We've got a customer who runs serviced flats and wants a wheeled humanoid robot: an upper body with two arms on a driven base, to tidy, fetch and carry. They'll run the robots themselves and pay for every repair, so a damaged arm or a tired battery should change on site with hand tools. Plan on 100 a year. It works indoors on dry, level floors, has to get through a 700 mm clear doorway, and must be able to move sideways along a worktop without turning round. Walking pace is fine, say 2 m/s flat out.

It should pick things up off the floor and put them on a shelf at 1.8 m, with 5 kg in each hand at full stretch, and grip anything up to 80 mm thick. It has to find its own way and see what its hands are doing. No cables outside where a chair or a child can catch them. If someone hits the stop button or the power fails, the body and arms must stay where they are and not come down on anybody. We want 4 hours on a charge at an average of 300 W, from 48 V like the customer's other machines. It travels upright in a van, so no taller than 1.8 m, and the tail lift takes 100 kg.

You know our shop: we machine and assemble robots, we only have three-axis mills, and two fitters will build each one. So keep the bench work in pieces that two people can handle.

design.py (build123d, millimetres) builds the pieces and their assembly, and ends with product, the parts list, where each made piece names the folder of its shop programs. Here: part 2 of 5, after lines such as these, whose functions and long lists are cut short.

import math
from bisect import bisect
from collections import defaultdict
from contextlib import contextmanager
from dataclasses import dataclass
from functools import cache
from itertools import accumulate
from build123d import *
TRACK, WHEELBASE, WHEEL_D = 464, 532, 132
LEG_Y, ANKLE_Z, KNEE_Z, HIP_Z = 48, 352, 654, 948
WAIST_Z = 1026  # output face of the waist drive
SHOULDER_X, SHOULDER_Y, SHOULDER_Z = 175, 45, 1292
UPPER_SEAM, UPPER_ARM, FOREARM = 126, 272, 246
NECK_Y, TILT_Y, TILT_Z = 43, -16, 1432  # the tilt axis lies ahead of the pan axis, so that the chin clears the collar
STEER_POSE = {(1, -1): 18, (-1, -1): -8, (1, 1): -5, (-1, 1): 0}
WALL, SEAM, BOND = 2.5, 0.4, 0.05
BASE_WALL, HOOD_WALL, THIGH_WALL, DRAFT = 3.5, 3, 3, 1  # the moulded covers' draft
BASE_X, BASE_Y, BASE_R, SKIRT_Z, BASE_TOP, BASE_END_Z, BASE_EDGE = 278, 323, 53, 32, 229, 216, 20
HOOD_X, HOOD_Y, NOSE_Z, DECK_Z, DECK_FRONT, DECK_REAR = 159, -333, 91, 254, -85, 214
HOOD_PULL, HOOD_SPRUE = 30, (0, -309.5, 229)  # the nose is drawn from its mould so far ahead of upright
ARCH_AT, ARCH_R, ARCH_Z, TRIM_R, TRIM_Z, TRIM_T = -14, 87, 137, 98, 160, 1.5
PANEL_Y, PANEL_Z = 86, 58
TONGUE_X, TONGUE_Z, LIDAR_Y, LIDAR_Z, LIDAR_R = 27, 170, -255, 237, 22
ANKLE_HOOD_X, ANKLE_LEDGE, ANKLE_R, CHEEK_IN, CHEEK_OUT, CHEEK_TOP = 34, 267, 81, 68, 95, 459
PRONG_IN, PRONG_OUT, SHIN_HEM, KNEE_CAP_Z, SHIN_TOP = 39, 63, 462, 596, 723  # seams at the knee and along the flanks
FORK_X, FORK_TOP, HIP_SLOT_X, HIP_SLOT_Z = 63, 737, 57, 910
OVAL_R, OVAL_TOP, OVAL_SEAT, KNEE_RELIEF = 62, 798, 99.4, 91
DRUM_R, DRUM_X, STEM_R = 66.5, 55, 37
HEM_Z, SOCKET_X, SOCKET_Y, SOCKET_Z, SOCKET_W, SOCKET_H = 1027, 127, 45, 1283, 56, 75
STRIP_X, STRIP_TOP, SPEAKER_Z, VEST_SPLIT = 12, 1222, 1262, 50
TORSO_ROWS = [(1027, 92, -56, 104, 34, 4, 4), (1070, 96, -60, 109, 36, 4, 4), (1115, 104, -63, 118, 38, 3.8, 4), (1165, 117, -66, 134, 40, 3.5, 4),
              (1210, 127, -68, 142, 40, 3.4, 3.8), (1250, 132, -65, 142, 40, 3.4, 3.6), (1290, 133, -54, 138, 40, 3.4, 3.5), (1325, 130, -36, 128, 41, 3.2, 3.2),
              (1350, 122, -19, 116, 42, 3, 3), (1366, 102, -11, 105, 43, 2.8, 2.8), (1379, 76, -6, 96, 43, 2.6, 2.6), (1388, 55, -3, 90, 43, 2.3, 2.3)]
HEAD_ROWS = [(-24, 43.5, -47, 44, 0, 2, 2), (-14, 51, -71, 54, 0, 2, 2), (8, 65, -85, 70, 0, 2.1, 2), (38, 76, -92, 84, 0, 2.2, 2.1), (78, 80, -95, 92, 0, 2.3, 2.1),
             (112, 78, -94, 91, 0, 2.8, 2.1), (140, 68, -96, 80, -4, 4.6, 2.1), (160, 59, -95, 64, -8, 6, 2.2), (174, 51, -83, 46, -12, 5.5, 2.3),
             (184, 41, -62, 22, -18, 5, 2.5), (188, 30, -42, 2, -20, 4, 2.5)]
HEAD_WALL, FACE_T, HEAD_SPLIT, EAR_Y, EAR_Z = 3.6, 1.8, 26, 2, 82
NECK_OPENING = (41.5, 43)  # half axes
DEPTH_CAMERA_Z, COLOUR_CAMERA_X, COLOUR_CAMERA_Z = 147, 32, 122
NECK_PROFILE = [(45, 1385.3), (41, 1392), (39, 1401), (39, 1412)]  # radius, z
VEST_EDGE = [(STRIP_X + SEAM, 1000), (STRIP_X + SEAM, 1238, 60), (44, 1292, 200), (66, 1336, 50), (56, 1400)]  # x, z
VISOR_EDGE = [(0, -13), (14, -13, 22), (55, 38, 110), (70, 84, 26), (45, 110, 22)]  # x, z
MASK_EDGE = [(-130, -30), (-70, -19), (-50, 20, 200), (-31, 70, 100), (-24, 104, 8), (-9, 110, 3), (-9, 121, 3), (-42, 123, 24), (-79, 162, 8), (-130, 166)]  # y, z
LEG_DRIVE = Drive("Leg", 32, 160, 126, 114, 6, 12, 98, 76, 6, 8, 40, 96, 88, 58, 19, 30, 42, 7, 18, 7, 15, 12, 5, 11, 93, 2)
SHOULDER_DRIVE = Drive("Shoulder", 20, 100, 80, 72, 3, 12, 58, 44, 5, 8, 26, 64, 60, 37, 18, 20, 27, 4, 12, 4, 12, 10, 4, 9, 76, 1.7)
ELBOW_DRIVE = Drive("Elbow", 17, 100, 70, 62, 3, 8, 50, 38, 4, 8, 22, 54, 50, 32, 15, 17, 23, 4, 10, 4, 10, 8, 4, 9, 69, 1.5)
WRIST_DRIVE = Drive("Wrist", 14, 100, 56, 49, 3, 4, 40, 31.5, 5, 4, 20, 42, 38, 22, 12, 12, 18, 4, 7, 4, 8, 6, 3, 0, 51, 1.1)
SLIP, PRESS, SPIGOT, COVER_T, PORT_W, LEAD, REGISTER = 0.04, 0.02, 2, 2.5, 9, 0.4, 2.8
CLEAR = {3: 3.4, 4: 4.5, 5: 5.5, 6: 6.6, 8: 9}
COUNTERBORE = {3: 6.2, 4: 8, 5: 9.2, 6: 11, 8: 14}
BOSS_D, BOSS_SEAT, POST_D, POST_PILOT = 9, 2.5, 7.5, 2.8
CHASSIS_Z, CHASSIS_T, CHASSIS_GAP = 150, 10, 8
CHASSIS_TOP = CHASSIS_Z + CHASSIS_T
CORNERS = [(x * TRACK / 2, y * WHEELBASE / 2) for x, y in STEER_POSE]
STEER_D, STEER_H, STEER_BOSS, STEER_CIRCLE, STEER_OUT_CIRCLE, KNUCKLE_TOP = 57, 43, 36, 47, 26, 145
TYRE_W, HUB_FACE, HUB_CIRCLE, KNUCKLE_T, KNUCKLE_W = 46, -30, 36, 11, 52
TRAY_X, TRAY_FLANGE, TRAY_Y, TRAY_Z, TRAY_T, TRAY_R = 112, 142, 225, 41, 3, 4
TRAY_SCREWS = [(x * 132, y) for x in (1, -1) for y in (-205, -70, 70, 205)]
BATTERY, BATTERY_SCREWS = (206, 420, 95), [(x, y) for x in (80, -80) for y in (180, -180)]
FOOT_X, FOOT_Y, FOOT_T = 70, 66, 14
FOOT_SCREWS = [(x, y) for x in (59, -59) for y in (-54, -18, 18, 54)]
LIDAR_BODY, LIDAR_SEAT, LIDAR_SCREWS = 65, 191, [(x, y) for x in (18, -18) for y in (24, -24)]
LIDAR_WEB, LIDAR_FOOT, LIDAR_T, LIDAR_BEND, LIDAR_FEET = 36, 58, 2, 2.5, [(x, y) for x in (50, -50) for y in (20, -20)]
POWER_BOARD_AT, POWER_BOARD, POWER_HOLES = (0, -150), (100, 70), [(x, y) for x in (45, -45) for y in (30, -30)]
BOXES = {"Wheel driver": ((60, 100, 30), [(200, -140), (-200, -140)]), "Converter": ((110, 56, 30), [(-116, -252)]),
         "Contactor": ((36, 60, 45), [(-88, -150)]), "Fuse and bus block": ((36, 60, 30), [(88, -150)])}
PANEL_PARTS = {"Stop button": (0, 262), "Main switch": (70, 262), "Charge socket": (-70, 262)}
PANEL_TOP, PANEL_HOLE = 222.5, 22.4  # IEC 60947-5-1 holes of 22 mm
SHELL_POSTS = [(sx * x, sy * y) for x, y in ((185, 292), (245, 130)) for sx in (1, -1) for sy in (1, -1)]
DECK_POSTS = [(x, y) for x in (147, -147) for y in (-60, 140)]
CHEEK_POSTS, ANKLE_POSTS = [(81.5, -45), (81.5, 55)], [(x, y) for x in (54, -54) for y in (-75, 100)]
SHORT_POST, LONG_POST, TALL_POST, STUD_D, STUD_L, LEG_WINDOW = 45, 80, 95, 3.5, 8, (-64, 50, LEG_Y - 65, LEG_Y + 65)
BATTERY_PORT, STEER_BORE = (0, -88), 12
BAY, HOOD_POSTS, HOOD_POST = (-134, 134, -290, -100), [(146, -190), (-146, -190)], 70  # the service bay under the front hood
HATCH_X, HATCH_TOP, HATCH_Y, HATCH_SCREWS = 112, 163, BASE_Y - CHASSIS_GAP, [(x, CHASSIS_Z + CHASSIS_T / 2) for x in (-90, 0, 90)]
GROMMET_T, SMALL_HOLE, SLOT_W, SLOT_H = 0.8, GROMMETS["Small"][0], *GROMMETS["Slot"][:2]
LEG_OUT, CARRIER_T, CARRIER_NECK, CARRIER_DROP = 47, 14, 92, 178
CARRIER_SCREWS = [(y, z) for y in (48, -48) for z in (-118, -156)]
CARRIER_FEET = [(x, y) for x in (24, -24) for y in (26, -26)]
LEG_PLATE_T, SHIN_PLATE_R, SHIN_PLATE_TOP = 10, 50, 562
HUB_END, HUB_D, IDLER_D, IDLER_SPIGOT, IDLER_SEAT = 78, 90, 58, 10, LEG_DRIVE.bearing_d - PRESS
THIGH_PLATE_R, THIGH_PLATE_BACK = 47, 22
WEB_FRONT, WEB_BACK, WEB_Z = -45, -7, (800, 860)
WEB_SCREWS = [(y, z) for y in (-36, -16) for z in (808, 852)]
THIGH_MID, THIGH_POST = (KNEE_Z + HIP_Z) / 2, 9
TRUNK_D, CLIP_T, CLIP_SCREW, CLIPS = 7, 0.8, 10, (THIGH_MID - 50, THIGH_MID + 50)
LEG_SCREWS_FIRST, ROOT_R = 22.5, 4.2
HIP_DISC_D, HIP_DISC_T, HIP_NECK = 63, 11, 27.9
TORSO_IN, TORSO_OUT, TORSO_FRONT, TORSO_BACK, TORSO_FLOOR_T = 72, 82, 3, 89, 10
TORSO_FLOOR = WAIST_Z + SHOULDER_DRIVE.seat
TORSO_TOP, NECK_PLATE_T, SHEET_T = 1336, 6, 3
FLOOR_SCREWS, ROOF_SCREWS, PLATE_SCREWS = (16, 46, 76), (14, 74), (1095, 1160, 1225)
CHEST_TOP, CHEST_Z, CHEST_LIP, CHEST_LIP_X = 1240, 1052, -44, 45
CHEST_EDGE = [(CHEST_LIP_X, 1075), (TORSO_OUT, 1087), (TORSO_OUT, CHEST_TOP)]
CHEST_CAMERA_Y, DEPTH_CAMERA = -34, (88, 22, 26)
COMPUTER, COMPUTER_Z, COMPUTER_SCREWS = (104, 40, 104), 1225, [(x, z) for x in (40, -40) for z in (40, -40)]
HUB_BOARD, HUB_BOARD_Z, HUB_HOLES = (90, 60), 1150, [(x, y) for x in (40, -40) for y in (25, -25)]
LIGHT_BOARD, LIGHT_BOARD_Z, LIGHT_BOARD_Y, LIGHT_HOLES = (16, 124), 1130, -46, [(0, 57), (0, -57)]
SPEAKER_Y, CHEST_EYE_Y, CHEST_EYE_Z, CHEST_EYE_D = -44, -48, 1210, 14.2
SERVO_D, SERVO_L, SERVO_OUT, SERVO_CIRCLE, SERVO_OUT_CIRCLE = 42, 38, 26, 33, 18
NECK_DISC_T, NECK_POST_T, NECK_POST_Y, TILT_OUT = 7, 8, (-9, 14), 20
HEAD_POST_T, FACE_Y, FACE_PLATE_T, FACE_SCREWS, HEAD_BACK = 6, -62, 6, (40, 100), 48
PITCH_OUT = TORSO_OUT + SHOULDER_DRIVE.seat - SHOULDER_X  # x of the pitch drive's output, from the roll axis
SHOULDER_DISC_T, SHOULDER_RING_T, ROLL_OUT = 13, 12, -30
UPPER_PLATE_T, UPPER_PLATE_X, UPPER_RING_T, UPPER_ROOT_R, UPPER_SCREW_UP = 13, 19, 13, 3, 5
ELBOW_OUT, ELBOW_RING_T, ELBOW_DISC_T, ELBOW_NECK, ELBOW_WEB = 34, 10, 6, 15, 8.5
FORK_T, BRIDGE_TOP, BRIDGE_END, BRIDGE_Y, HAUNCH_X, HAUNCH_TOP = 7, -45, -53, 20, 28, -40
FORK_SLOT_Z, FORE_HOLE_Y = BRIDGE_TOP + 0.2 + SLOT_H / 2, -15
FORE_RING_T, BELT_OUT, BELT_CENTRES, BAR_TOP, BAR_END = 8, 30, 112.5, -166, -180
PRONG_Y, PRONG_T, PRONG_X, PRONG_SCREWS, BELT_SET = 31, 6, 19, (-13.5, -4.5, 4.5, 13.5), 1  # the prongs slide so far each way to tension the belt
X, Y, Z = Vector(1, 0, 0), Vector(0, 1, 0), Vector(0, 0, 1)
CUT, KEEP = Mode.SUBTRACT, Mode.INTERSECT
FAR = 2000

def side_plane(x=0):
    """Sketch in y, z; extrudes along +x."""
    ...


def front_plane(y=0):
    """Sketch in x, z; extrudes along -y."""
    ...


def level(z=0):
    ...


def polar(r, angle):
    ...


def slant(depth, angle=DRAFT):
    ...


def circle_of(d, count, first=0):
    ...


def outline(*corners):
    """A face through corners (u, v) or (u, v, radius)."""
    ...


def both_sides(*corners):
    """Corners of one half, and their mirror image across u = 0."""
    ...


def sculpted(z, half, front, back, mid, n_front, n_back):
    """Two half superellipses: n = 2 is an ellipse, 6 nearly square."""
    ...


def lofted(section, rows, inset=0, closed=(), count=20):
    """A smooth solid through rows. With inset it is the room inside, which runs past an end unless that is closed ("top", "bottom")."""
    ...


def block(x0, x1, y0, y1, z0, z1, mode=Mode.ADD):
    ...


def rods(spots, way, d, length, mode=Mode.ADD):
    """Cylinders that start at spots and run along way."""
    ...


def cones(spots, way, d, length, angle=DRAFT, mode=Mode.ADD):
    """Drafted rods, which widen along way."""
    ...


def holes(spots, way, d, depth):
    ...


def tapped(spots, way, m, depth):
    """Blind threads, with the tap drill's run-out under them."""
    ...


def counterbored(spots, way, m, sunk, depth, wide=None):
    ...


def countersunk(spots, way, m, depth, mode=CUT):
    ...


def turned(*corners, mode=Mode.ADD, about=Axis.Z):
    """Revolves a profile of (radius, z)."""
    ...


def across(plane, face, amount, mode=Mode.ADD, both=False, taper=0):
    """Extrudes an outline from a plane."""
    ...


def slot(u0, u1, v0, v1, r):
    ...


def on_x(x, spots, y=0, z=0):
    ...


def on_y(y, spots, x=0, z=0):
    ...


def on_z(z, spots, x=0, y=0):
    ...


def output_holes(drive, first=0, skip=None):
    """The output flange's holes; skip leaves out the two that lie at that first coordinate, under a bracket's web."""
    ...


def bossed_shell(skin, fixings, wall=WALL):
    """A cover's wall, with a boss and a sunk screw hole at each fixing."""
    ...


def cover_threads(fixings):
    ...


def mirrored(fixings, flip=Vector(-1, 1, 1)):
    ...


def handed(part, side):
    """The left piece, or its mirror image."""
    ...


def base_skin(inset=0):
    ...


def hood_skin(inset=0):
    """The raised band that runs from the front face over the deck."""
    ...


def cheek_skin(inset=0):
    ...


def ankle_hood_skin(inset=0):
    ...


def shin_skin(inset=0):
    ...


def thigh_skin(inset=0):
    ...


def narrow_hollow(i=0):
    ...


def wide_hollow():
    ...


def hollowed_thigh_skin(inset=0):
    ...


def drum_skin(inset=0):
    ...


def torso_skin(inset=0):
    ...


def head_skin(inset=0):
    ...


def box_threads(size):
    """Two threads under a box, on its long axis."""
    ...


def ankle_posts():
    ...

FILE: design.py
def make_chassis_plate():
    with BuildPart() as plate:
        with BuildSketch(level(CHASSIS_Z)):
            RectangleRounded(2 * (BASE_X - CHASSIS_GAP), 2 * (BASE_Y - CHASSIS_GAP), BASE_R - CHASSIS_GAP)
            with Locations(BATTERY_PORT):
                SlotOverall(44, 24, mode=CUT)
            with Locations(PANEL_PARTS["Stop button"]):  # a hand's way to the panel's nuts
                SlotOverall(190, 46, mode=CUT)
            with Locations(CORNERS):
                Circle(STEER_BOSS / 2 + 0.5, mode=CUT)
            with Locations((0, 60)), GridLocations(400, 110, 2, 2):
                RectangleRounded(56, 76, 12, mode=CUT)
        extrude(amount=CHASSIS_T)
        for x, y in CORNERS:
            holes(on_z(CHASSIS_Z, circle_of(STEER_CIRCLE, 4, 45), x, y), Z, CLEAR[4], CHASSIS_T)
        for size, places in BOXES.values():
            for x, y in places:
                holes(on_z(CHASSIS_Z, box_threads(size), x, y), Z, CLEAR[4], CHASSIS_T)
        holes(on_z(CHASSIS_Z, SHELL_POSTS + DECK_POSTS + HOOD_POSTS + ankle_posts()), Z, CLEAR[4], CHASSIS_T)
        tapped(on_y(HATCH_Y, HATCH_SCREWS), -Y, 4, 8.5)
        holes(on_z(CHASSIS_Z, FOOT_SCREWS, 0, LEG_Y), Z, 8, CHASSIS_T)
        holes(on_z(CHASSIS_Z, TRAY_SCREWS), Z, 6, CHASSIS_T)
        holes(on_z(CHASSIS_Z, POWER_HOLES, *POWER_BOARD_AT) + on_z(CHASSIS_Z, LIDAR_FEET, 0, LIDAR_Y), Z, 3, CHASSIS_T)
    return plate.part


def hat_section(web, flange, floor, brim, t, r):
    """A bent channel with two brims: floor and brim are the outer faces' z, web the outer half width."""
    up = math.copysign(t, brim - floor)
    outer = [(flange, brim - up), (web, brim - up, r), (web, floor, r + t)]
    inner = [(web - t, floor + up, r), (web - t, brim, r + t), (flange, brim)]
    return outline(*both_sides(*outer), *both_sides(*inner[::-1])[::-1])


def make_battery_tray():
    """Closes the chassis to a box."""
    with BuildPart() as tray:
        across(front_plane(), hat_section(TRAY_X, TRAY_FLANGE, TRAY_Z, CHASSIS_Z, TRAY_T, TRAY_R), TRAY_Y, both=True)
        holes(on_z(CHASSIS_Z, TRAY_SCREWS), -Z, CLEAR[6], TRAY_T)
        holes(on_z(TRAY_Z, BATTERY_SCREWS), Z, CLEAR[6], TRAY_T)
    return tray.part


def make_battery_hatch():
    """Lies on z = 0; its y is the height. The battery slides out through the rear skirt."""
    with BuildPart() as hatch:
        across(level(), slot(-HATCH_X + 1, HATCH_X - 1, SKIRT_Z, HATCH_TOP - 1, 5), SHEET_T)
        holes(on_z(0, HATCH_SCREWS), Z, CLEAR[4], SHEET_T)
    return hatch.part


def make_lidar_bracket():
    with BuildPart() as bracket:
        across(front_plane(), hat_section(LIDAR_WEB, LIDAR_FOOT, LIDAR_SEAT, CHASSIS_TOP, LIDAR_T, LIDAR_BEND), LIDAR_BODY / 2, both=True)
        holes(on_z(LIDAR_SEAT, LIDAR_SCREWS), -Z, CLEAR[3], LIDAR_T)
        holes(on_z(CHASSIS_TOP, LIDAR_FEET), Z, CLEAR[3], LIDAR_T)
    return bracket.part


@cache
def make_steering_knuckle():
    """Steering axis z, the floor at z = 0."""
    back, r, under, neck = HUB_FACE - KNUCKLE_T, KNUCKLE_W / 2, KNUCKLE_TOP - KNUCKLE_T + 1, KNUCKLE_TOP - 15
    with BuildPart() as knuckle:
        across(level(under), outline((HUB_FACE, -r), (r, -r, r), (r, r, r), (HUB_FACE, r)), KNUCKLE_TOP - under)
        across(level(neck), outline((back, -r, 9), (HUB_FACE, -r), (HUB_FACE, r), (back, r, 9)), KNUCKLE_TOP - neck)
        across(side_plane(back), outline((-r, neck), (-r, WHEEL_D / 2 - r, r), (r, WHEEL_D / 2 - r, r), (r, neck)), KNUCKLE_T)
        counterbored(on_z(under, circle_of(STEER_OUT_CIRCLE, 4, 45)), Z, 5, 5, KNUCKLE_T)
        counterbored(on_x(back, circle_of(HUB_CIRCLE, 4, 45), 0, WHEEL_D / 2), X, 5, 5, KNUCKLE_T)
        holes([(back, 0, WHEEL_D / 2)], X, 12, KNUCKLE_T)
        across(level(KNUCKLE_TOP), slot(back - 5, 3.2, -3.2, 3.2, 3.1), neck - KNUCKLE_TOP, CUT)  # the motor cable's way
    return knuckle.part


def make_pedestal_foot():
    with BuildPart() as foot:
        across(level(), slot(-FOOT_X, FOOT_X, -FOOT_Y, FOOT_Y, 10), FOOT_T)
        holes(on_z(0, FOOT_SCREWS), Z, CLEAR[8], FOOT_T)
        counterbored(on_z(0, CARRIER_FEET), Z, 8, 8, FOOT_T)
    return foot.part


def arch(r, top, sx, sy):
    """A wheel's opening, seen along the diagonal."""
    plane = Plane((200 * sx, 200 * sy, 0), x_dir=(sx, -sy, 0), z_dir=(sx, sy, 0))
    up = plane.y_dir.Z
    return plane, outline((ARCH_AT - r - 3, 0), (ARCH_AT - r + 3, up * top, r - 1), (ARCH_AT + r - 3, up * top, r - 1), (ARCH_AT + r + 3, 0))


def bosses(spots, top, standoff=LONG_POST):
    """They sit on standoffs, whose studs form their threads."""
    tip = CHASSIS_TOP + standoff
    cones(on_z(tip, spots), Z, POST_D, top - tip)
    holes(on_z(tip, spots), Z, POST_PILOT, min(STUD_L + 3, top - tip))


def doors(gap):
    """Where the side panels lie."""
    with BuildPart() as zone:
        edge = both_sides((PANEL_Y + gap - 2, PANEL_Z - gap, 14 + gap), (PANEL_Y + gap + 2, DECK_Z))
        for side in (1, -1):
            across(side_plane(side * (HOOD_X + 6 - gap)), outline(*edge), side * BASE_X)
    return zone.part


def recessed_skin(inset):
    with BuildPart() as recess:
        add(doors(SEAM + inset))
        add(base_skin(inset + TRIM_T), mode=CUT)
    with BuildPart() as skin:
        add(base_skin(inset))
        add(recess.part, mode=CUT)
    return skin.part


@cache
def base_outside():
    with BuildPart() as outside:
        add(recessed_skin(0))
        cones(on_z(PANEL_TOP, PANEL_PARTS.values()), -Z, 36, 4, 20)
    return outside.part


def make_base_shell():
    pads, tips = PANEL_PARTS.values(), on_z(CHASSIS_TOP + SHORT_POST, SHELL_POSTS)
    with BuildPart() as room:
        add(recessed_skin(BASE_WALL))
        cones(on_z(PANEL_TOP - BASE_WALL, pads), -Z, 30, 6, 20)
        cones(tips, Z, POST_D, 30, DRAFT, CUT)
    with BuildPart() as pilots:
        cones([tip + Z * 30 for tip in tips], -Z, POST_PILOT - 0.55, 30, 0.6)
        add(base_skin(BASE_WALL - 0.5), mode=KEEP)
    with BuildPart() as shell:
        add(base_outside())
        add(room.part, mode=CUT)
        add(pilots.part, mode=CUT)
        for sx, sy in STEER_POSE:
            across(*arch(ARCH_R, ARCH_Z, sx, sy), 200, CUT)
        across(front_plane(BASE_Y + 1), outline(*both_sides((HATCH_X + slant(HATCH_TOP), 0), (HATCH_X, HATCH_TOP, 5))), CHASSIS_GAP + 2, CUT)
        for window in (LEG_WINDOW, BAY):
            across(level(BASE_END_Z - 6), slot(*window, 3), 22, CUT, taper=DRAFT)
        cones(on_z(BASE_TOP + 1, DECK_POSTS + HOOD_POSTS + ankle_posts()), -Z, POST_D + 2, 12, mode=CUT)
        cones(on_z(PANEL_TOP, pads), -Z, PANEL_HOLE, BASE_WALL, mode=CUT)
    return shell.part


@cache
def make_arch_trim(side):
    """Left front and right rear, or their mirror image."""
    if side < 0:
        return handed(make_arch_trim(1), side)
    with BuildPart() as trim:
        add(base_skin(-TRIM_T))
        add(base_skin(-BOND), mode=CUT)
        across(*arch(TRIM_R, TRIM_Z, 1, -1), 200, KEEP)
        across(*arch(ARCH_R, ARCH_Z, 1, -1), 200, CUT)
    return trim.part


@cache
def make_side_panel():
    with BuildPart() as panel:
        add(base_skin())
        add(base_skin(TRIM_T - BOND), mode=CUT)
        add(doors(0), mode=KEEP)
        block(0, FAR, -FAR, FAR, 0, FAR, KEEP)
    return panel.part


def hood_shell(y0, y1):
    with BuildPart() as shell:
        add(hood_skin())
        add(hood_skin(HOOD_WALL), mode=CUT)
        block(-FAR, FAR, y0, y1, NOSE_Z, FAR, KEEP)
        add(base_skin(-BOND), mode=CUT)
    return shell.part


def make_front_hood():
    # The nose would lock the shell's core, so the hood is a piece of its own
    pull = Vector(0, *polar(1, 90 + HOOD_PULL))
    with BuildPart() as hood:
        add(hood_shell(-FAR, DECK_FRONT - SEAM))
        for along, half in ((15, LIDAR_R + 1), (-20, LIDAR_R + 2)):
            with BuildSketch(Plane(Vector(0, LIDAR_Y, LIDAR_Z) + pull * along, X, pull)):
                Ellipse(half, half - 1.5)
        loft(mode=CUT)
    return hood.part


@cache
def make_hood_foot():
    """Bonded under the hood, whose mould cannot draw an upright boss."""
    y, tip = HOOD_POSTS[0][1], CHASSIS_TOP + HOOD_POST
    with BuildPart() as foot:
        across(level(tip), slot(-4, 4, y - 15, y + 15, 3), DECK_Z - tip)
        add(hood_skin(HOOD_WALL + BOND), mode=KEEP)
        holes([(0, y, tip)], Z, POST_PILOT, STUD_L + 1)
    return foot.part


def make_tongue():
    """Runs from the lidar down the hood's nose."""
    with BuildPart() as relief:  # over the stub of the hood's sprue
        add(hood_skin(-SEAM))
        rods([Vector(HOOD_SPRUE) - Z * 10], Z, 12, 20, KEEP)
    with BuildPart() as tongue:
        add(hood_skin(-WALL))
        add([hood_skin(-BOND), relief.part], mode=CUT)
        across(front_plane(), slot(-TONGUE_X, TONGUE_X, TONGUE_Z, FAR, 14), FAR, KEEP)
        across(level(), slot(-TONGUE_X - 1, TONGUE_X + 1, -FAR, LIDAR_Y + TONGUE_X + 3, TONGUE_X), FAR, KEEP)
        holes([(0, LIDAR_Y, LIDAR_SEAT)], Z, 2 * LIDAR_R + 2, 100)
    return tongue.part


def make_deck():
    with BuildPart() as deck:
        add(hood_shell(DECK_FRONT, FAR))
        bosses(DECK_POSTS, DECK_Z - HOOD_WALL)
        across(level(DECK_Z - 5), slot(*LEG_WINDOW, 3), 10, CUT, taper=DRAFT)
        cones(on_z(DECK_Z, ankle_posts()), -Z, POST_D + 2, HOOD_WALL, mode=CUT)
    return deck.part


@cache
def ankle_window(side):
    """For the drive and, on the right, its cable."""
    inner, deep = side * (ANKLE_HOOD_X - 2 * WALL), 3 * WALL
    with BuildPart() as window:
        rods([(inner, 0, ANKLE_Z)], side * X, LEG_DRIVE.d + 3, deep)
        if side < 0:
            across(side_plane(inner), slot(-8, 8, ANKLE_Z - ANKLE_R, ANKLE_Z - 50, 4), -deep)
    return window.part


def make_ankle_hood():
    with BuildPart() as hood:
        add(ankle_hood_skin())
        add([ankle_hood_skin(WALL), ankle_window(1), ankle_window(-1)], mode=CUT)
        bosses(ANKLE_POSTS, ANKLE_LEDGE - WALL, TALL_POST)
    return hood.part


@cache
def make_ankle_cheek(side):
    if side < 0:
        return handed(make_ankle_cheek(1), side)
    with BuildPart() as cheek:
        add(cheek_skin())
        add(cheek_skin(WALL), mode=CUT)
        with Locations(on_z(DECK_Z, CHEEK_POSTS)):
            Box(CHEEK_OUT - CHEEK_IN - 2, POST_D + 2, 6, align=(Align.CENTER, Align.CENTER, Align.MIN))
        bosses(CHEEK_POSTS, DECK_Z)
    return cheek.part


# ================================================================ leg
SHIN_FIXINGS = [(Vector(LEG_OUT + LEG_PLATE_T, y, z), X) for y in (-25, 25) for z in (482, 552)]
KNEE_CAP_FIXINGS = [(Vector(-CARRIER_T / 2, LEG_DRIVE.d / 2, KNEE_Z - z), Y) for z in (28, 48)]
THIGH_FIXINGS = [(Vector(HUB_END + LEG_PLATE_T, y, z), X) for y in (-14, 14) for z in (THIGH_MID - 80, THIGH_MID + 20)]
KNEE_CHEEK_FIXINGS = [(Vector(HUB_END + LEG_PLATE_T, 0, KNEE_Z - z), X) for z in (26, 41)]
DRUM_WAYS = [Vector(0, *polar(1, a)) for a in (210, 240, 300, 330)]


LEG_SCREWS = output_holes(LEG_DRIVE, LEG_SCREWS_FIRST)


def drive_seat(drive, spots, way, depth):
    """A bracket's bore and threads for a drive's housing; spots gives the plane of the seat."""
    holes(spots([(0, 0)]), way, drive.body, depth)
    holes(spots(drive.mount_holes), way, drive.screw, depth)


@cache
def make_leg_carrier():
    """Holds the ankle drive on the pedestal, and the knee drive on the shin; the drive's axis is x."""
    r = LEG_DRIVE.d / 2
    with BuildPart() as carrier:
        across(side_plane(-CARRIER_T), outline((-r, -CARRIER_DROP), (r, -CARRIER_DROP), (r, r, r), (-r, r, r)), CARRIER_T)
        block(-LEG_OUT, LEG_OUT, -r, r, -CARRIER_DROP, -CARRIER_NECK)
        for x, depth in ((0, LEG_OUT), (-CARRIER_T, -LEG_OUT)):
            across(side_plane(x), slot(-38, 38, -CARRIER_DROP + 22, -CARRIER_NECK - 8, 9), depth, CUT)
        block(-LEG_OUT, -20, -10, 10, -CARRIER_DROP, -CARRIER_NECK, CUT)  # cable way
        drive_seat(LEG_DRIVE, lambda spots: on_x(0, spots), -X, CARRIER_T)
        for side in (1, -1):
            tapped(on_x(side * LEG_OUT, CARRIER_SCREWS), -side * X, 8, 17)
        tapped(on_z(-CARRIER_DROP, CARRIER_FEET), Z, 8, 16)
        cover_threads([(at - Z * KNEE_Z, way) for at, way in KNEE_CAP_FIXINGS])
    return carrier.part


def shin_plate():
    """Lies on z = 0, the ankle axis at the origin, the shin along +y."""
    r, top = SHIN_PLATE_R, SHIN_PLATE_TOP - ANKLE_Z
    with BuildPart() as plate:
        across(level(), outline(*both_sides((r, -r, r), (r, 95, 40), (r + 8, 125, 40), (r + 8, top, 12))), LEG_PLATE_T)
        across(level(), slot(-26, 26, 58, 112, 14), LEG_PLATE_T, CUT)
        across(level(), slot(-30, 30, 142, 188, 14), LEG_PLATE_T, CUT)
        holes(on_z(0, CARRIER_SCREWS, 0, KNEE_Z - ANKLE_Z), Z, CLEAR[8], LEG_PLATE_T)
        holes([(at.Y, at.Z - ANKLE_Z, 0) for at, _ in SHIN_FIXINGS], Z, 3, LEG_PLATE_T)
    return plate.part


def make_shin_drive_plate():
    with BuildPart() as plate:
        add(shin_plate())
        rods([(0, 0, 0)], -Z, LEG_DRIVE.recess - SLIP, SPIGOT)
        counterbored(on_z(LEG_PLATE_T, LEG_SCREWS), -Z, 6, 4, LEG_PLATE_T)
        block(-5, 5, 0, 70, LEG_PLATE_T - 6, LEG_PLATE_T, CUT)  # cable way
        holes([(0, 0, -SPIGOT)], Z, 24, 20)
    return plate.part


def make_shin_idler_plate():
    with BuildPart() as plate:
        add(shin_plate())
        holes([(0, 0, 0)], Z, IDLER_SEAT, LEG_DRIVE.bearing_w + 1.5)
        holes([(0, 0, 0)], Z, LEG_DRIVE.bearing_d - 3, LEG_PLATE_T)
    return plate.part


@cache
def make_drive_hub():
    """Spans from the output flange to the thigh plate."""
    length, r, pilot = HUB_END - LEG_OUT, HUB_D / 2, (LEG_DRIVE.recess - SLIP) / 2
    with BuildPart() as hub:
        turned((15, -SPIGOT), (pilot - LEAD, -SPIGOT), (pilot, LEAD - SPIGOT), (pilot, 0), (r, 0), (r, length), (pilot, length), (pilot, length + SPIGOT - LEAD),
               (pilot - LEAD, length + SPIGOT), (15, length + SPIGOT))
        holes(on_z(0, LEG_SCREWS), Z, CLEAR[6], length)
    return hub.part


@cache
def make_idler_hub():
    length, r, pilot, seat = HUB_END - LEG_OUT, HUB_D / 2, (LEG_DRIVE.recess - SLIP) / 2, IDLER_SEAT / 2
    with BuildPart() as hub:
        turned((seat, LEAD), (seat + LEAD, 0), (IDLER_D / 2, 0), (IDLER_D / 2, length - 10), (r, length - 10), (r, length), (pilot, length), (pilot, length + SPIGOT - LEAD),
               (pilot - LEAD, length + SPIGOT), (17, length + SPIGOT), (17, 11), (seat - 1.5, 11), (seat - 1.5, LEG_DRIVE.bearing_w + 1.5), (seat, LEG_DRIVE.bearing_w + 1.5))
        holes(on_z(length, LEG_SCREWS[::2]), -Z, 6, 10)
    return hub.part


@cache
def make_thigh_plate(side):
    """Outer face at z = 10; x runs back, y up from the thigh's middle."""
    if side < 0:
        return handed(make_thigh_plate(1), side)
    r, end, back = THIGH_PLATE_R, (HIP_Z - KNEE_Z) / 2, THIGH_PLATE_BACK
    with BuildPart() as plate:
        across(level(), outline((-r, -end - r, r), (r, -end - r, r), (r, 24 - end, 30), (back, 62 - end, 30), (back, end - 76, 30), (r, end - 34, 30), (r, end + r, r), (-r, end + r, r)), LEG_PLATE_T)
        for y in (end, -end):
            holes([(0, y, 0)], Z, LEG_DRIVE.recess, LEG_PLATE_T)
            counterbored(on_z(LEG_PLATE_T, LEG_SCREWS, 0, y), -Z, 6, 4, LEG_PLATE_T)
        across(level(), slot(-34, -6, -66, -20, 12), LEG_PLATE_T, CUT)
        counterbored(on_z(LEG_PLATE_T, WEB_SCREWS, 0, -THIGH_MID), -Z, 6, 6, LEG_PLATE_T)
        holes([(at.Y, at.Z - THIGH_MID, 0) for at, _ in THIGH_FIXINGS + KNEE_CHEEK_FIXINGS] + [(CLIP_SCREW, z - THIGH_MID, 0) for z in CLIPS], Z, 3, LEG_PLATE_T)
    return plate.part


def make_thigh_web():
    with BuildPart() as web:
        block(-HUB_END, HUB_END, WEB_FRONT, WEB_BACK, *WEB_Z)
        across(front_plane(WEB_BACK - 6), slot(-58, 58, WEB_Z[0] + 6, WEB_Z[1] - 6, 9), 40, CUT)
        for side in (1, -1):
            tapped(on_x(side * HUB_END, WEB_SCREWS), -side * X, 6, 14)
    return web.part


def hip_screws():
    return output_holes(SHOULDER_DRIVE, 22.5, -8.4)


def make_hip_carrier():
    """Ring round the hip drive, with the seat for the waist's output flange on top."""
    r, top = LEG_DRIVE.d / 2, WAIST_Z - HIP_Z
    with BuildPart() as carrier:
        with BuildSketch(side_plane(-CARRIER_T)):
            Circle(r)
            add(outline(*both_sides((0, 0), (HIP_NECK, r - 1), (HIP_NECK, top - 1))))
            with Locations((0, r - 1)), GridLocations(2 * HIP_NECK, 0, 2, 1):
                Circle(5.02, mode=CUT)
        extrude(amount=CARRIER_T)
        rods([(0, 0, top)], -Z, HIP_DISC_D, HIP_DISC_T)
        rods([(0, 0, top)], Z, SHOULDER_DRIVE.recess - SLIP, SPIGOT)
        drive_seat(LEG_DRIVE, lambda spots: on_x(0, spots), -X, CARRIER_T)
        across(side_plane(-CARRIER_T), slot(-8, 8, 52, top - HIP_DISC_T, 4.5), CARRIER_T, CUT)
        holes([(0, 0, top + SPIGOT)], -Z, SHOULDER_DRIVE.recess - 8, HIP_DISC_T + SPIGOT + 5)
        counterbored(on_z(top - HIP_DISC_T, hip_screws()), Z, 5, 5, HIP_DISC_T, 10)
        for way in DRUM_WAYS:
            holes([way * (r + 1) - X * CARRIER_T / 2], -way, 3, 8)
    return carrier.part


@cache
def shin_shell():
    with BuildPart() as shell:
        add(bossed_shell(shin_skin, SHIN_FIXINGS + mirrored(SHIN_FIXINGS)))
        holes([(-PRONG_IN - 4, 0, ANKLE_Z)], X, LEG_DRIVE.d + 5, 2 * PRONG_IN + 8)
        block(-PRONG_IN - 4, PRONG_IN + 4, -66, 66, SHIN_HEM - 14, SHIN_HEM + 10, CUT)
    return shell.part


def make_shin_cover(way):
    """Front (way = -1) or rear."""
    with BuildPart() as cover:
        add(shin_shell())
        block(-FAR, FAR, way * SEAM / 2, way * FAR, 0, KNEE_CAP_Z, KEEP)
    return cover.part


def make_knee_cap():
    with BuildPart() as cap:
        add(shin_shell())
        block(-FAR, FAR, -FAR, FAR, KNEE_CAP_Z + SEAM, FAR, KEEP)
        for at, way in KNEE_CAP_FIXINGS:
            rods([at], way, BOSS_D, 4)
            holes([at], way, CLEAR[3], 4)
            holes([at + way * BOSS_SEAT], way, COUNTERBORE[3], 10)
        holes([(-100, 0, KNEE_Z)], X, HUB_D + 3, 200)
    return cap.part


def oval(gap=0):
    return slot(-OVAL_R - gap, OVAL_R + gap, KNEE_Z - OVAL_R - gap, OVAL_TOP + OVAL_R + gap, OVAL_R + gap)


def thigh_openings():
    for z in (KNEE_Z, HIP_Z):
        holes([(-72, 0, z)], X, HUB_D + 6, 144)
    across(side_plane(), outline(*both_sides((0, HIP_SLOT_Z + 13), (62, HIP_SLOT_Z + 11), (54, HIP_SLOT_Z - 8))), HIP_SLOT_X + 6, CUT, True)  # for the drum
    for side in (1, -1):
        across(side_plane(side * OVAL_SEAT), oval(SEAM), 5 * side, CUT)


def thigh_screws(way):
    """Their heads lie under the oval inserts."""
    return [(at + out * (OVAL_SEAT - abs(at.X)), out) for at, out in THIGH_FIXINGS + mirrored(THIGH_FIXINGS) if at.Y * way > 0]


@cache
def thigh_outside(way):
    if way < 0:
        return thigh_skin()
    with BuildPart() as outside:
        add(hollowed_thigh_skin())
        add(wide_hollow(), mode=CUT)
    return outside.part


def make_thigh_cover(way):
    """Front (way = -1) or rear."""
    with BuildPart() as cover:
        add(thigh_outside(way))
        add(thigh_skin(THIGH_WALL) if way < 0 else hollowed_thigh_skin(THIGH_WALL), mode=CUT)
        block(-FAR, FAR, way * SEAM / 2, way * FAR, KNEE_Z + SEAM, FAR, KEEP)
        if way < 0:
            add(narrow_hollow(), mode=CUT)
        thigh_openings()
        for at, out in thigh_screws(way):
            countersunk([at], -out, 3, THIGH_WALL)
    return cover.part


@cache
def make_knee_cheek():
    with BuildPart() as cheek:
        add(bossed_shell(thigh_skin, KNEE_CHEEK_FIXINGS, THIGH_WALL))
        block(0, FAR, -FAR, FAR, 0, KNEE_Z, KEEP)
        thigh_openings()
    return cheek.part


@cache
def make_thigh_insert():
    with BuildPart() as insert:
        across(level(), oval(), TRIM_T)
    return insert.part


def make_drum_cover(way):
    with BuildPart() as cover:
        add(drum_skin())
        add(drum_skin(WALL), mode=CUT)
        holes([(-100, 0, 0)], X, HUB_D + 3, 200)
        for out in DRUM_WAYS:
            rods([out * LEG_DRIVE.d / 2 - X * CARRIER_T / 2], out, BOSS_D, 2)
            countersunk([out * (DRUM_R - 0.3) - X * CARRIER_T / 2], -out, 3, 4)
            holes([out * (DRUM_R - 0.3) - X * CARRIER_T / 2], out, 6.8, 2)
        block(-FAR, FAR, way * SEAM / 2, way * FAR, -FAR, FAR, KEEP)
    return cover.part


# ================================================================ torso
SIDE_X = (TORSO_IN + TORSO_OUT) / 2
ROOF = TORSO_TOP + NECK_PLATE_T
VEST_FIXINGS = [(Vector(TORSO_OUT, 36, 1080), X), (Vector(SIDE_X + 1, 36, ROOF), Z)]
BACK_FIXINGS = [(Vector(x, TORSO_BACK, z), Y) for x in (SIDE_X, -SIDE_X) for z in (1079, 1324)]
BIB_FIXINGS = [(Vector(x, 24, ROOF), Z) for x in (62, -62)]
BEZEL_SCREWS = [(0, -72), (33, -55), (-33, -55)]  # from the shoulder's axis
BIB_INSET = WALL + 0.3


def make_torso_floor():
    with BuildPart() as floor:
        across(level(), slot(-TORSO_OUT, TORSO_OUT, TORSO_FRONT, TORSO_BACK, 4), TORSO_FLOOR_T)
        drive_seat(SHOULDER_DRIVE, lambda spots: on_z(0, spots, 0, LEG_Y), Z, TORSO_FLOOR_T)
        holes([(x, y, 0) for x in (SIDE_X, -SIDE_X) for y in FLOOR_SCREWS], Z, CLEAR[5], TORSO_FLOOR_T)
    return floor.part


@cache
def make_torso_side():
    """Lies on z = 0; its x is the robot's y, its y the height."""
    t, low = TORSO_OUT - TORSO_IN, TORSO_FLOOR + TORSO_FLOOR_T
    with BuildPart() as side:
        across(level(), slot(TORSO_FRONT, TORSO_BACK, low, TORSO_TOP, 0), t)
        across(level(), slot(20, 72, 1100, 1205, 14), t, CUT)
        drive_seat(SHOULDER_DRIVE, lambda spots: on_z(0, spots, SHOULDER_Y, SHOULDER_Z), Z, t)
        holes(on_z(0, BEZEL_SCREWS, SHOULDER_Y, SHOULDER_Z) + [(at.Y, at.Z, 0) for at, _ in VEST_FIXINGS[:1]], Z, 3, t)
        tapped([(at.Y, at.Z, t / 2) for at, _ in BACK_FIXINGS[:2]], -X, 3, 6.5)
        tapped([(y, low, t / 2) for y in FLOOR_SCREWS], Y, 5, 12)
        tapped([(y, TORSO_TOP, t / 2) for y in ROOF_SCREWS], -Y, 4, 7.5)
        tapped([(TORSO_FRONT, z, t / 2) for z in PLATE_SCREWS[::2]], X, 4, 8.5)
        tapped([(TORSO_BACK, z, t / 2) for z in PLATE_SCREWS], -X, 4, 8.5)
    return side.part

def make_neck_plate():
    with BuildPart() as plate:
        across(level(), slot(-TORSO_OUT - 1, TORSO_OUT + 1, 7, 81, 4), NECK_PLATE_T)
        across(level(), slot(-40, -24, 28, 66, 7), NECK_PLATE_T, CUT)
        countersunk([(x, y, NECK_PLATE_T) for x in (SIDE_X, -SIDE_X) for y in ROOF_SCREWS], -Z, 4, NECK_PLATE_T)
        holes(on_z(0, circle_of(SERVO_CIRCLE, 4, 45), 0, NECK_Y), Z, CLEAR[3], NECK_PLATE_T)
        holes([(at.X, at.Y, 0) for at, _ in VEST_FIXINGS[1:] + mirrored(VEST_FIXINGS[1:]) + BIB_FIXINGS], Z, 3, NECK_PLATE_T)
    return plate.part


def make_back_plate():
    """Lies on z = 0; its y is the height. It stiffens the frame and carries the computer."""
    with BuildPart() as plate:
        across(level(), slot(-TORSO_OUT, TORSO_OUT, PLATE_SCREWS[0] - 8, COMPUTER_Z + 52, 6), SHEET_T)
        across(level(), slot(-45, 45, 1110, 1160, 12), SHEET_T, CUT)
        holes([(x, z, 0) for x in (SIDE_X, -SIDE_X) for z in PLATE_SCREWS] + on_z(0, COMPUTER_SCREWS, 0, COMPUTER_Z), Z, CLEAR[4], SHEET_T)
    return plate.part


def make_chest_plate():
    """Carries the hub board, and on its lip the camera that looks down from under the hem."""
    back, t = TORSO_FRONT, SHEET_T
    with BuildPart() as plate:
        across(side_plane(), outline((back, CHEST_TOP), (back - t, CHEST_TOP), (back - t, CHEST_Z + t, TRAY_R), (CHEST_LIP, CHEST_Z + t), (CHEST_LIP, CHEST_Z), (back, CHEST_Z, TRAY_R + t)), TORSO_OUT, both=True)
        across(front_plane(), outline(*both_sides((CHEST_LIP_X, 1000), *CHEST_EDGE)), 100, KEEP, True)
        holes([(x, back, z) for x in (SIDE_X, -SIDE_X) for z in PLATE_SCREWS[::2]], -Y, CLEAR[4], t)
        holes(on_y(back, HUB_HOLES, 0, HUB_BOARD_Z), -Y, 3, t)
        holes(on_y(back, [(0, 1205), (0, 1098)]), -Y, 26, t)
        holes(on_z(CHEST_Z, [(22.5, 0), (-22.5, 0)], 0, CHEST_CAMERA_Y), Z, CLEAR[3], t)
    return plate.part


def socket(gap=0):
    with BuildSketch() as sketch:
        with Locations((SOCKET_Y, SOCKET_Z)):
            Ellipse(SOCKET_W + gap, SOCKET_H + gap)
    return sketch.sketch


def torso_openings():
    for side in (1, -1):
        across(side_plane(side * (SOCKET_X + 1)), socket(SEAM), -side * (WALL + 3), CUT)
    holes([(0, NECK_Y, 1360)], Z, 97, 50)


@cache
def make_vest(side):
    if side < 0:
        return handed(make_vest(1), side)
    with BuildPart() as vest:
        add(bossed_shell(torso_skin, VEST_FIXINGS))
        torso_openings()
        across(front_plane(VEST_SPLIT), outline(*VEST_EDGE, (FAR, 1400), (FAR, 1000)), FAR, KEEP)
        holes([(TORSO_OUT, y, z) for y in (30, 38) for z in (1108, 1115, 1122)], X, 1.6, 40)
    return vest.part


@cache
def back_outside():
    with BuildPart() as outside:
        add(torso_skin())
        cones([at + Y * BOSS_SEAT for at, _ in BACK_FIXINGS], Y, COUNTERBORE[3], 60, mode=CUT)
    return outside.part


def make_back_cover():
    spots = [at for at, _ in BACK_FIXINGS]
    with BuildPart() as room:
        add(torso_skin(WALL))
        cones(spots, Y, BOSS_D + 0.6, 60, mode=CUT)
    with BuildPart() as cover:
        add(back_outside())
        add(room.part, mode=CUT)
        holes(spots, Y, CLEAR[3], BOSS_SEAT)
        torso_openings()
        block(-FAR, FAR, VEST_SPLIT + SEAM, FAR, 0, FAR, KEEP)
        with BuildSketch(front_plane(200)):  # the computer's air
            with Locations((0, COMPUTER_Z)), GridLocations(0, 10, 1, 11):
                SlotOverall(90, 4)
        extrude(amount=80, mode=CUT)
    return cover.part


@cache
def bib_skin(inset=0):
    return lofted(sculpted, TORSO_ROWS, BIB_INSET + inset, ("top",), 26)


def make_bib():
    """The chest inside the vest's V, the collar, and the spine behind the light strip."""
    grid = [(6.5 * i, 6.5 * k) for i in range(-2, 3) for k in range(-2, 3) if abs(i * k) < 4]
    pads = on_y(LIGHT_BOARD_Y, LIGHT_HOLES, 0, LIGHT_BOARD_Z)
    with BuildPart() as zone:
        across(front_plane(NECK_Y), outline(*both_sides((20, 1060), (20, 1228), (53, 1286), (70, 1330), (70, 1400))), FAR)
        rods([(0, NECK_Y, 1366)], Z, 112, 40)
    with BuildPart() as room:
        add(bib_skin(WALL))
        for at, way in BIB_FIXINGS:
            holes([at], way, BOSS_D, 60)
        holes(pads, -Y, 7, 30)
        holes([(0, SPEAKER_Y, SPEAKER_Z)], -Y, 40, 30)
        holes([(0, CHEST_EYE_Y, CHEST_EYE_Z)], -Y, 19, 30)
    with BuildPart() as bib:
        add(bib_skin())
        add(room.part, mode=CUT)
        add(zone.part, mode=KEEP)
        for at, way in BIB_FIXINGS:
            holes([at], way, CLEAR[3], BOSS_SEAT)
            holes([at + way * BOSS_SEAT], way, COUNTERBORE[3], 60)
        holes([(0, NECK_Y, 1360)], Z, 72, 50)
        block(-60, 60, -40, 120, NECK_PROFILE[0][1] - 0.05, 1400, CUT)
        across(front_plane(), slot(-7, 7, LIGHT_BOARD_Z - 50, LIGHT_BOARD_Z + 50, 5), 100, CUT)
        holes(pads, -Y, 2.3, 9)
        holes([(0, SPEAKER_Y, SPEAKER_Z)], -Y, 32, 4)
        holes(on_y(SPEAKER_Y, grid, 0, SPEAKER_Z), -Y, 2, 40)
        holes([(0, CHEST_EYE_Y, CHEST_EYE_Z)], -Y, CHEST_EYE_D, 30)
    return bib.part


def make_light_lens():
    with BuildPart() as lens:
        add(lofted(sculpted, TORSO_ROWS, 0.4, ("top",), 26))
        add(lofted(sculpted, TORSO_ROWS, BIB_INSET - 0.05, ("top",), 26), mode=CUT)
        block(-STRIP_X, STRIP_X, -FAR, 0, HEM_Z, STRIP_TOP, KEEP)
        holes([(0, CHEST_EYE_Y, CHEST_EYE_Z)], -Y, CHEST_EYE_D, 30)  # the camera's opening
    return lens.part


@cache
def make_shoulder_bezel():
    face = SOCKET_X - 1.5
    spots = on_x(TORSO_OUT, BEZEL_SCREWS, SHOULDER_Y, SHOULDER_Z)
    with BuildPart() as bezel:
        across(side_plane(face), socket(), -WALL)
        rods(spots, X, BOSS_D, face - TORSO_OUT)
        holes(spots, X, CLEAR[3], BOSS_SEAT)
        holes([spot + X * BOSS_SEAT for spot in spots], X, COUNTERBORE[3], 60)
        holes([(face, SHOULDER_Y, SHOULDER_Z)], -X, SHOULDER_DRIVE.out_d + 5, WALL)
    return bezel.part


# ================================================================ neck and head (origin on the pan axis, at the tilt axis's height)
PAN_OUT = ROOF + SERVO_L + 2
CHIN_FIXINGS = [(Vector(x, FACE_Y - FACE_PLATE_T / 2, 6), -Z) for x in (11, -11)]
SKULL_FIXINGS = [(Vector(TILT_OUT + HEAD_POST_T / 2, HEAD_BACK, z), Y) for z in (50, 100)]
POST_X = TILT_OUT - 2 - SERVO_L


def make_neck_sleeve():
    """Soft: the head presses it aside as it nods."""
    with BuildPart() as sleeve:
        with BuildSketch(Plane.XZ):
            with BuildLine():
                outer = Spline(*NECK_PROFILE)
                inner = Spline(*[(r - 2 - 2 * (k == 0), z) for k, (r, z) in enumerate(NECK_PROFILE)])
                Line(outer @ 0, inner @ 0)
                Line(outer @ 1, inner @ 1)
            make_face()
        revolve()
    return sleeve.part


def make_neck_bracket():
    low, r, back = PAN_OUT - TILT_Z, SERVO_D / 2, POST_X - NECK_POST_T
    with BuildPart() as bracket:
        with BuildSketch(level(low)) as foot:
            Circle(16)
            add(slot(back, 0, *NECK_POST_Y, 0))
            fillet([v for v in foot.vertices() if -16 < v.X < -5], 4)
        extrude(amount=NECK_DISC_T)
        with BuildSketch(side_plane(back)) as post:
            with Locations((TILT_Y, 0)):
                Circle(r)
            add(outline((NECK_POST_Y[0], low), (NECK_POST_Y[1], low), (NECK_POST_Y[1], -8, 20), (TILT_Y + 12, 12), (NECK_POST_Y[0], 0)))
            fillet([v for v in post.vertices() if v.Y > low + 1 and abs(math.hypot(v.X - TILT_Y, v.Y) - r) < 0.01 and abs(v.Y) > 1], 6)
        extrude(amount=NECK_POST_T)
        holes(on_z(low, circle_of(SERVO_OUT_CIRCLE, 4, 45)), Z, CLEAR[3], NECK_DISC_T)
        holes(on_x(back, circle_of(SERVO_CIRCLE, 4, 45), TILT_Y), X, CLEAR[3], NECK_POST_T)
    return bracket.part


def make_head_post():
    """Lies on z = 0; its x is the head's y, its y the height."""
    with BuildPart() as post:
        across(level(), outline((TILT_Y - 16, -15, 12), (TILT_Y + 18, -15, 12), (HEAD_BACK, 40, 10), (HEAD_BACK, 110, 6), (FACE_Y, 110), (FACE_Y, 30)), HEAD_POST_T)
        across(level(), outline((-46, 96, 8), (-46, 36, 8), (TILT_Y - 14, 22, 8), (TILT_Y + 24, 22, 8), (33, 48, 8), (33, 96, 8)), HEAD_POST_T, CUT)
        holes(on_z(0, circle_of(SERVO_OUT_CIRCLE, 4, 45), TILT_Y), Z, CLEAR[3], HEAD_POST_T)
        tapped([(FACE_Y, z, HEAD_POST_T / 2) for z in FACE_SCREWS], X, 3, 7)
        tapped([(HEAD_BACK, at.Z, HEAD_POST_T / 2) for at, _ in SKULL_FIXINGS], -X, 3, 6.5)
    return post.part


def colour_camera_holes():
    return [(side * COLOUR_CAMERA_X + u, COLOUR_CAMERA_Z + u) for side in (1, -1) for u in (5, -5)]


def make_face_plate():
    """Lies on z = 0, which is its back; its y is the height."""
    chin = CHIN_FIXINGS[0][0].Z
    with BuildPart() as plate:
        across(level(), outline(*both_sides((17, chin, 3), (29, 36, 10), (29, 102, 4), (43, 110, 4), (43, 138, 4), (30, 156, 4))), FACE_PLATE_T)
        across(level(), slot(-15, 15, 30, 118, 10), FACE_PLATE_T, CUT)
        spots = [(TILT_OUT + HEAD_POST_T / 2, z) for z in FACE_SCREWS] + [(x, DEPTH_CAMERA_Z) for x in (22.5, -22.5)] + colour_camera_holes()
        holes(on_z(0, spots), Z, CLEAR[3], FACE_PLATE_T)
        tapped([(at.X, chin, FACE_PLATE_T / 2) for at, _ in CHIN_FIXINGS], Y, 3, 6.5)
    return plate.part


def camera_windows(gap):
    with BuildSketch(front_plane(FACE_Y)) as windows:
        with Locations((0, DEPTH_CAMERA_Z)):
            SlotOverall(DEPTH_CAMERA[0] + gap, DEPTH_CAMERA[1] + gap)
        with Locations((0, COLOUR_CAMERA_Z)), GridLocations(2 * COLOUR_CAMERA_X, 0, 2, 1):
            Circle(7 + gap / 2)
    extrude(windows.sketch, 60, mode=CUT)


@cache
def head_shell():
    with BuildPart() as shell:
        add(bossed_shell(head_skin, CHIN_FIXINGS + SKULL_FIXINGS, HEAD_WALL))
        with BuildSketch(level(HEAD_ROWS[0][0])):
            Ellipse(*NECK_OPENING)
        extrude(amount=2 * HEAD_WALL, mode=CUT)
    return shell.part


@cache
def face_layer():
    with BuildPart() as layer:
        add(head_skin())
        add(head_skin(FACE_T - 0.05), mode=CUT)
        across(side_plane(), outline(*MASK_EDGE), FAR, KEEP, True)
    return layer.part


def make_head_front():
    with BuildPart() as rebate:
        across(side_plane(), outline(*[(y + 0.2, *rest) for y, *rest in MASK_EDGE]), FAR, both=True)
        add(head_skin(FACE_T), mode=CUT)
    with BuildPart() as shell:
        add(head_shell())
        block(-FAR, FAR, -FAR, HEAD_SPLIT, -FAR, FAR, KEEP)
        add(rebate.part, mode=CUT)
        across(front_plane(FACE_Y), outline(*both_sides((16, 16, 8), (42, 52, 30), (46, 100, 10))), 60, CUT)
        camera_windows(0.6)
        holes([(-100, EAR_Y, EAR_Z)], X, 22.2, 200)
        with BuildSketch(side_plane()):  # the microphones' arched slots
            with Locations((EAR_Y, EAR_Z)):
                SlotArc(Edge.make_circle(20, start_angle=20, end_angle=160), 8)
        extrude(amount=100, both=True, mode=CUT)
    return shell.part


def make_head_rear():
    with BuildPart() as shell:
        add(head_shell())
        block(-FAR, FAR, HEAD_SPLIT + SEAM, FAR, -FAR, FAR, KEEP)
    return shell.part


def make_visor_surround():
    with BuildPart() as surround:
        add(face_layer())
        across(front_plane(), outline(*both_sides(*[(1.02 * x, z + math.copysign(0.6, z - 50), *r) for x, z, *r in VISOR_EDGE[1:]])), FAR, CUT)
        camera_windows(0.6)
    return surround.part


def make_visor():
    with BuildPart() as visor:
        add(face_layer())
        across(front_plane(), outline(*both_sides(*VISOR_EDGE[1:])), FAR, KEEP)
    return visor.part


@cache
def make_ear():
    with BuildPart() as ear:
        turned((0, 0), (11, 0), (11, 4.5, 1.5), (0, 6))
    return ear.part


# ================================================================ arm (drawn for the left; the right arm's brackets are the same, turned)
UPPER_RING = ELBOW_DRIVE.seat - UPPER_SEAM
ROLL_RING = ROLL_OUT + SHOULDER_DRIVE.seat
ELBOW_RING = ELBOW_OUT - ELBOW_DRIVE.seat
FORE_RING = BRIDGE_END - WRIST_DRIVE.seat
BELT_RING = BELT_OUT - WRIST_DRIVE.seat
SHOULDER_HOLE_X = PITCH_OUT + SHOULDER_DISC_T + 4.4
BARREL_WAYS = [Vector(u, 0, v) for u, v in (polar(1, -60), polar(1, -120))]
UPPER_POSTS = [(13, -50), (-13, -50)]
UPPER_REAR_FIXINGS = [(Vector(0, ELBOW_DRIVE.d / 2 + 2, UPPER_RING + UPPER_SCREW_UP), Y), (Vector(-ELBOW_DRIVE.d / 2 - 1, 0, UPPER_RING + UPPER_SCREW_UP), -X)]
UPPER_SPLIT = -8
LOWER_FRONT_FIXINGS = [(Vector(-ELBOW_WEB, -9, z), -X) for z in (-158, -178)]
LOWER_REAR_FIXINGS = [(Vector(side * ELBOW_WEB, 15, -UPPER_SEAM - 16), side * X) for side in (1, -1)]
FORK_FIXINGS = [(Vector(x, y, (BRIDGE_TOP + BRIDGE_END) / 2), math.copysign(1, x) * X) for x in (ELBOW_OUT + FORK_T - 3, -ELBOW_OUT) for y in (7, -7)]
BELT_FIXINGS = [(Vector(x, y, z), Y) for y, z in ((PRONG_Y + PRONG_T, -214), (BELT_OUT, FORE_RING - FORE_RING_T / 2)) for x in (9, -9)]  # in the face, as bosses from the flanks would cross the belt
FORE_FIXINGS = [(Vector(at.X, -y, at.Z), -Y) for (at, _), y in zip(BELT_FIXINGS, [PRONG_Y + PRONG_T] * 2 + [WRIST_DRIVE.d / 2 + 1] * 2)]
HAND_CAP_SCREWS = [(9, -30), (-9, -30)]


def shoulder_screws():
    return output_holes(SHOULDER_DRIVE, 0, 15.6)


def elbow_screws():
    return output_holes(ELBOW_DRIVE, 0, 0)


def cable_slot(x, z, depth):
    with BuildSketch(side_plane(x)) as way:
        with Locations((0, z)):
            SlotOverall(SLOT_H, SLOT_W, rotation=90)
    extrude(way.sketch, depth, mode=CUT)


def spigot(drive, at, way, through):
    """A pilot for the output flange's recess, and the cable hole."""
    rods([at], way, drive.recess - SLIP, SPIGOT)
    holes([Vector(at) + way * SPIGOT], -way, drive.recess - 8, SPIGOT + through)


@cache
def make_shoulder_bracket():
    """Disc on the pitch drive, ring round the roll drive."""
    s, inner, root, waist = SHOULDER_DRIVE, PITCH_OUT + SHOULDER_DISC_T, 6, 24.3
    with BuildPart() as bracket:
        with BuildSketch(front_plane(ROLL_RING)):
            Circle(s.d / 2)
            add(outline((0, 0), (inner + root, waist), (inner - 1, waist), (inner - 1, -waist), (inner + root, -waist)))
            with Locations((inner + root, 0)), GridLocations(0, 2 * waist, 1, 2):
                Circle(root, mode=CUT)
        extrude(amount=-SHOULDER_RING_T)
        rods([(PITCH_OUT, 0, 0)], X, s.out_d + 2, SHOULDER_DISC_T)
        spigot(s, (PITCH_OUT, 0, 0), -X, SHOULDER_DISC_T)
        drive_seat(s, lambda spots: on_y(ROLL_RING, spots), Y, SHOULDER_RING_T)
        counterbored(on_x(inner, shoulder_screws()), -X, 5, 5, SHOULDER_DISC_T)
        holes([(inner, 0, 0)], X, s.recess - 8, 4)  # cable way
        holes([(SHOULDER_HOLE_X, 0, 0)], Y, SMALL_HOLE, 30)
        for way in BARREL_WAYS + [-way for way in BARREL_WAYS]:
            holes([way * (s.d / 2 + 1) + Y * (ROLL_RING + SHOULDER_RING_T / 2)], -way, 3, 10)
    return bracket.part


@cache
def make_upper_arm_bracket():
    """Plate on the roll drive, ring round the twist drive."""
    front, r, top, high = ROLL_OUT - UPPER_PLATE_T, ELBOW_DRIVE.d / 2, UPPER_RING + UPPER_RING_T, UPPER_RING_T + UPPER_ROOT_R
    with BuildPart() as bracket:
        with BuildSketch(front_plane(ROLL_OUT)) as plate:
            Circle(SHOULDER_DRIVE.out_d / 2)
            Rectangle(2 * UPPER_PLATE_X, -UPPER_RING, align=(Align.CENTER, Align.MAX))
            fillet([v for v in plate.vertices() if -30 < v.Y < -5], 12)
        extrude(amount=UPPER_PLATE_T)
        across(level(UPPER_RING), outline(*both_sides((UPPER_PLATE_X, front), (UPPER_PLATE_X, ROLL_OUT + 2.5, 5.2), (r + 1, -13, 20), (r + 1, r + 2, 28))), high)
        across(side_plane(), outline((ROLL_OUT, top, UPPER_ROOT_R), (2 * r, top), (2 * r, top + 9), (ROLL_OUT, top + 9)), 2 * r, CUT, both=True)  # leaves a round root
        spigot(SHOULDER_DRIVE, (0, ROLL_OUT, 0), Y, UPPER_PLATE_T)
        holes([(0, 0, UPPER_RING)], Z, ELBOW_DRIVE.body, high)
        tapped(on_z(UPPER_RING, ELBOW_DRIVE.mount_holes), Z, ELBOW_DRIVE.screw, 10)
        counterbored(on_y(front, output_holes(SHOULDER_DRIVE, 0, 0)), Y, 5, 5, UPPER_PLATE_T)
        across(front_plane(ROLL_OUT), slot(-6, 6, -72, -42, 5.9), UPPER_PLATE_T, CUT)
        holes(on_y(ROLL_OUT, UPPER_POSTS), -Y, CLEAR[3], UPPER_PLATE_T)
        for at, way in UPPER_REAR_FIXINGS + mirrored(UPPER_REAR_FIXINGS[1:]):
            holes([at], -way, 3, 12)
    return bracket.part


@cache
def make_elbow_bracket():
    """Disc on the twist drive, ring round the elbow drive."""
    s, under, wide = ELBOW_DRIVE, -UPPER_SEAM - ELBOW_DISC_T, 19.2
    with BuildPart() as bracket:
        with BuildSketch(side_plane(-ELBOW_WEB)) as web:
            with Locations((0, -UPPER_ARM)):
                Circle(s.d / 2)
            add(outline(*both_sides((wide + ROOT_R, under + 1), (wide + ROOT_R, under), (wide, under, ROOT_R - 0.05), (wide, -180, 60), (ELBOW_NECK, -205, 60), (ELBOW_NECK, -UPPER_ARM))))
            fillet([v for v in web.vertices() if -UPPER_ARM + 20 < v.Y < -UPPER_ARM + 40], 5)
        extrude(amount=2 * ELBOW_WEB)
        block(ELBOW_RING, FAR, -FAR, FAR, -FAR, -UPPER_ARM + s.d / 2 + 1, CUT)
        block(ELBOW_RING - ELBOW_RING_T, -FAR, -FAR, FAR, -FAR, -UPPER_ARM + s.d / 2 + 1, CUT)
        rods([(0, 0, under)], Z, s.out_d, ELBOW_DISC_T)
        across(side_plane(-ELBOW_WEB), slot(-8, 8, under - 20, under, 4.5), 2 * ELBOW_WEB, CUT)
        spigot(s, (0, 0, -UPPER_SEAM), Z, ELBOW_DISC_T + 5)
        drive_seat(s, lambda spots: on_x(ELBOW_RING, spots, 0, -UPPER_ARM), -X, ELBOW_RING_T)
        holes(on_z(under, elbow_screws()), Z, CLEAR[4], ELBOW_DISC_T)
        fixings = LOWER_FRONT_FIXINGS + LOWER_REAR_FIXINGS[:1]
        holes([(-ELBOW_WEB, way * at.Y, at.Z) for at, _ in fixings for way in (1, -1)], X, 3, 2 * ELBOW_WEB)
    return bracket.part


@cache
def make_fork_bracket():
    """Plate on the elbow drive, bridge on the forearm drive's output."""
    r, outer, end = ELBOW_DRIVE.out_d / 2, ELBOW_OUT + FORK_T, FORK_FIXINGS[0][0].X
    with BuildPart() as bracket:
        with BuildSketch(side_plane(ELBOW_OUT)) as plate:
            Circle(r)
            Rectangle(2 * BRIDGE_Y, -BRIDGE_END, align=(Align.CENTER, Align.MAX))
            fillet([v for v in plate.vertices() if -r < v.Y < -5], 12)
        extrude(amount=FORK_T)
        block(end, outer, -FAR, FAR, -FAR, BRIDGE_TOP + 3, CUT)
        across(level(BRIDGE_END), outline((end, -BRIDGE_Y), (end, BRIDGE_Y), (-20, BRIDGE_Y, 12), (-ELBOW_OUT, 12), (-ELBOW_OUT, -12), (-20, -BRIDGE_Y, 12)), BRIDGE_TOP - BRIDGE_END)
        block(HAUNCH_X, ELBOW_OUT, -BRIDGE_Y, BRIDGE_Y, BRIDGE_TOP, HAUNCH_TOP)  # makes up for the step outside
        cable_slot(HAUNCH_X, FORK_SLOT_Z, outer - HAUNCH_X)
        spigot(ELBOW_DRIVE, (ELBOW_OUT, 0, 0), -X, FORK_T)
        spigot(WRIST_DRIVE, (0, 0, BRIDGE_END), -Z, BRIDGE_TOP - BRIDGE_END)
        counterbored(on_x(outer, elbow_screws()), -X, 4, 3, FORK_T)
        counterbored(on_z(BRIDGE_TOP, output_holes(WRIST_DRIVE)), -Z, 5, 4, BRIDGE_TOP - BRIDGE_END)
        cover_threads(FORK_FIXINGS)
    return bracket.part
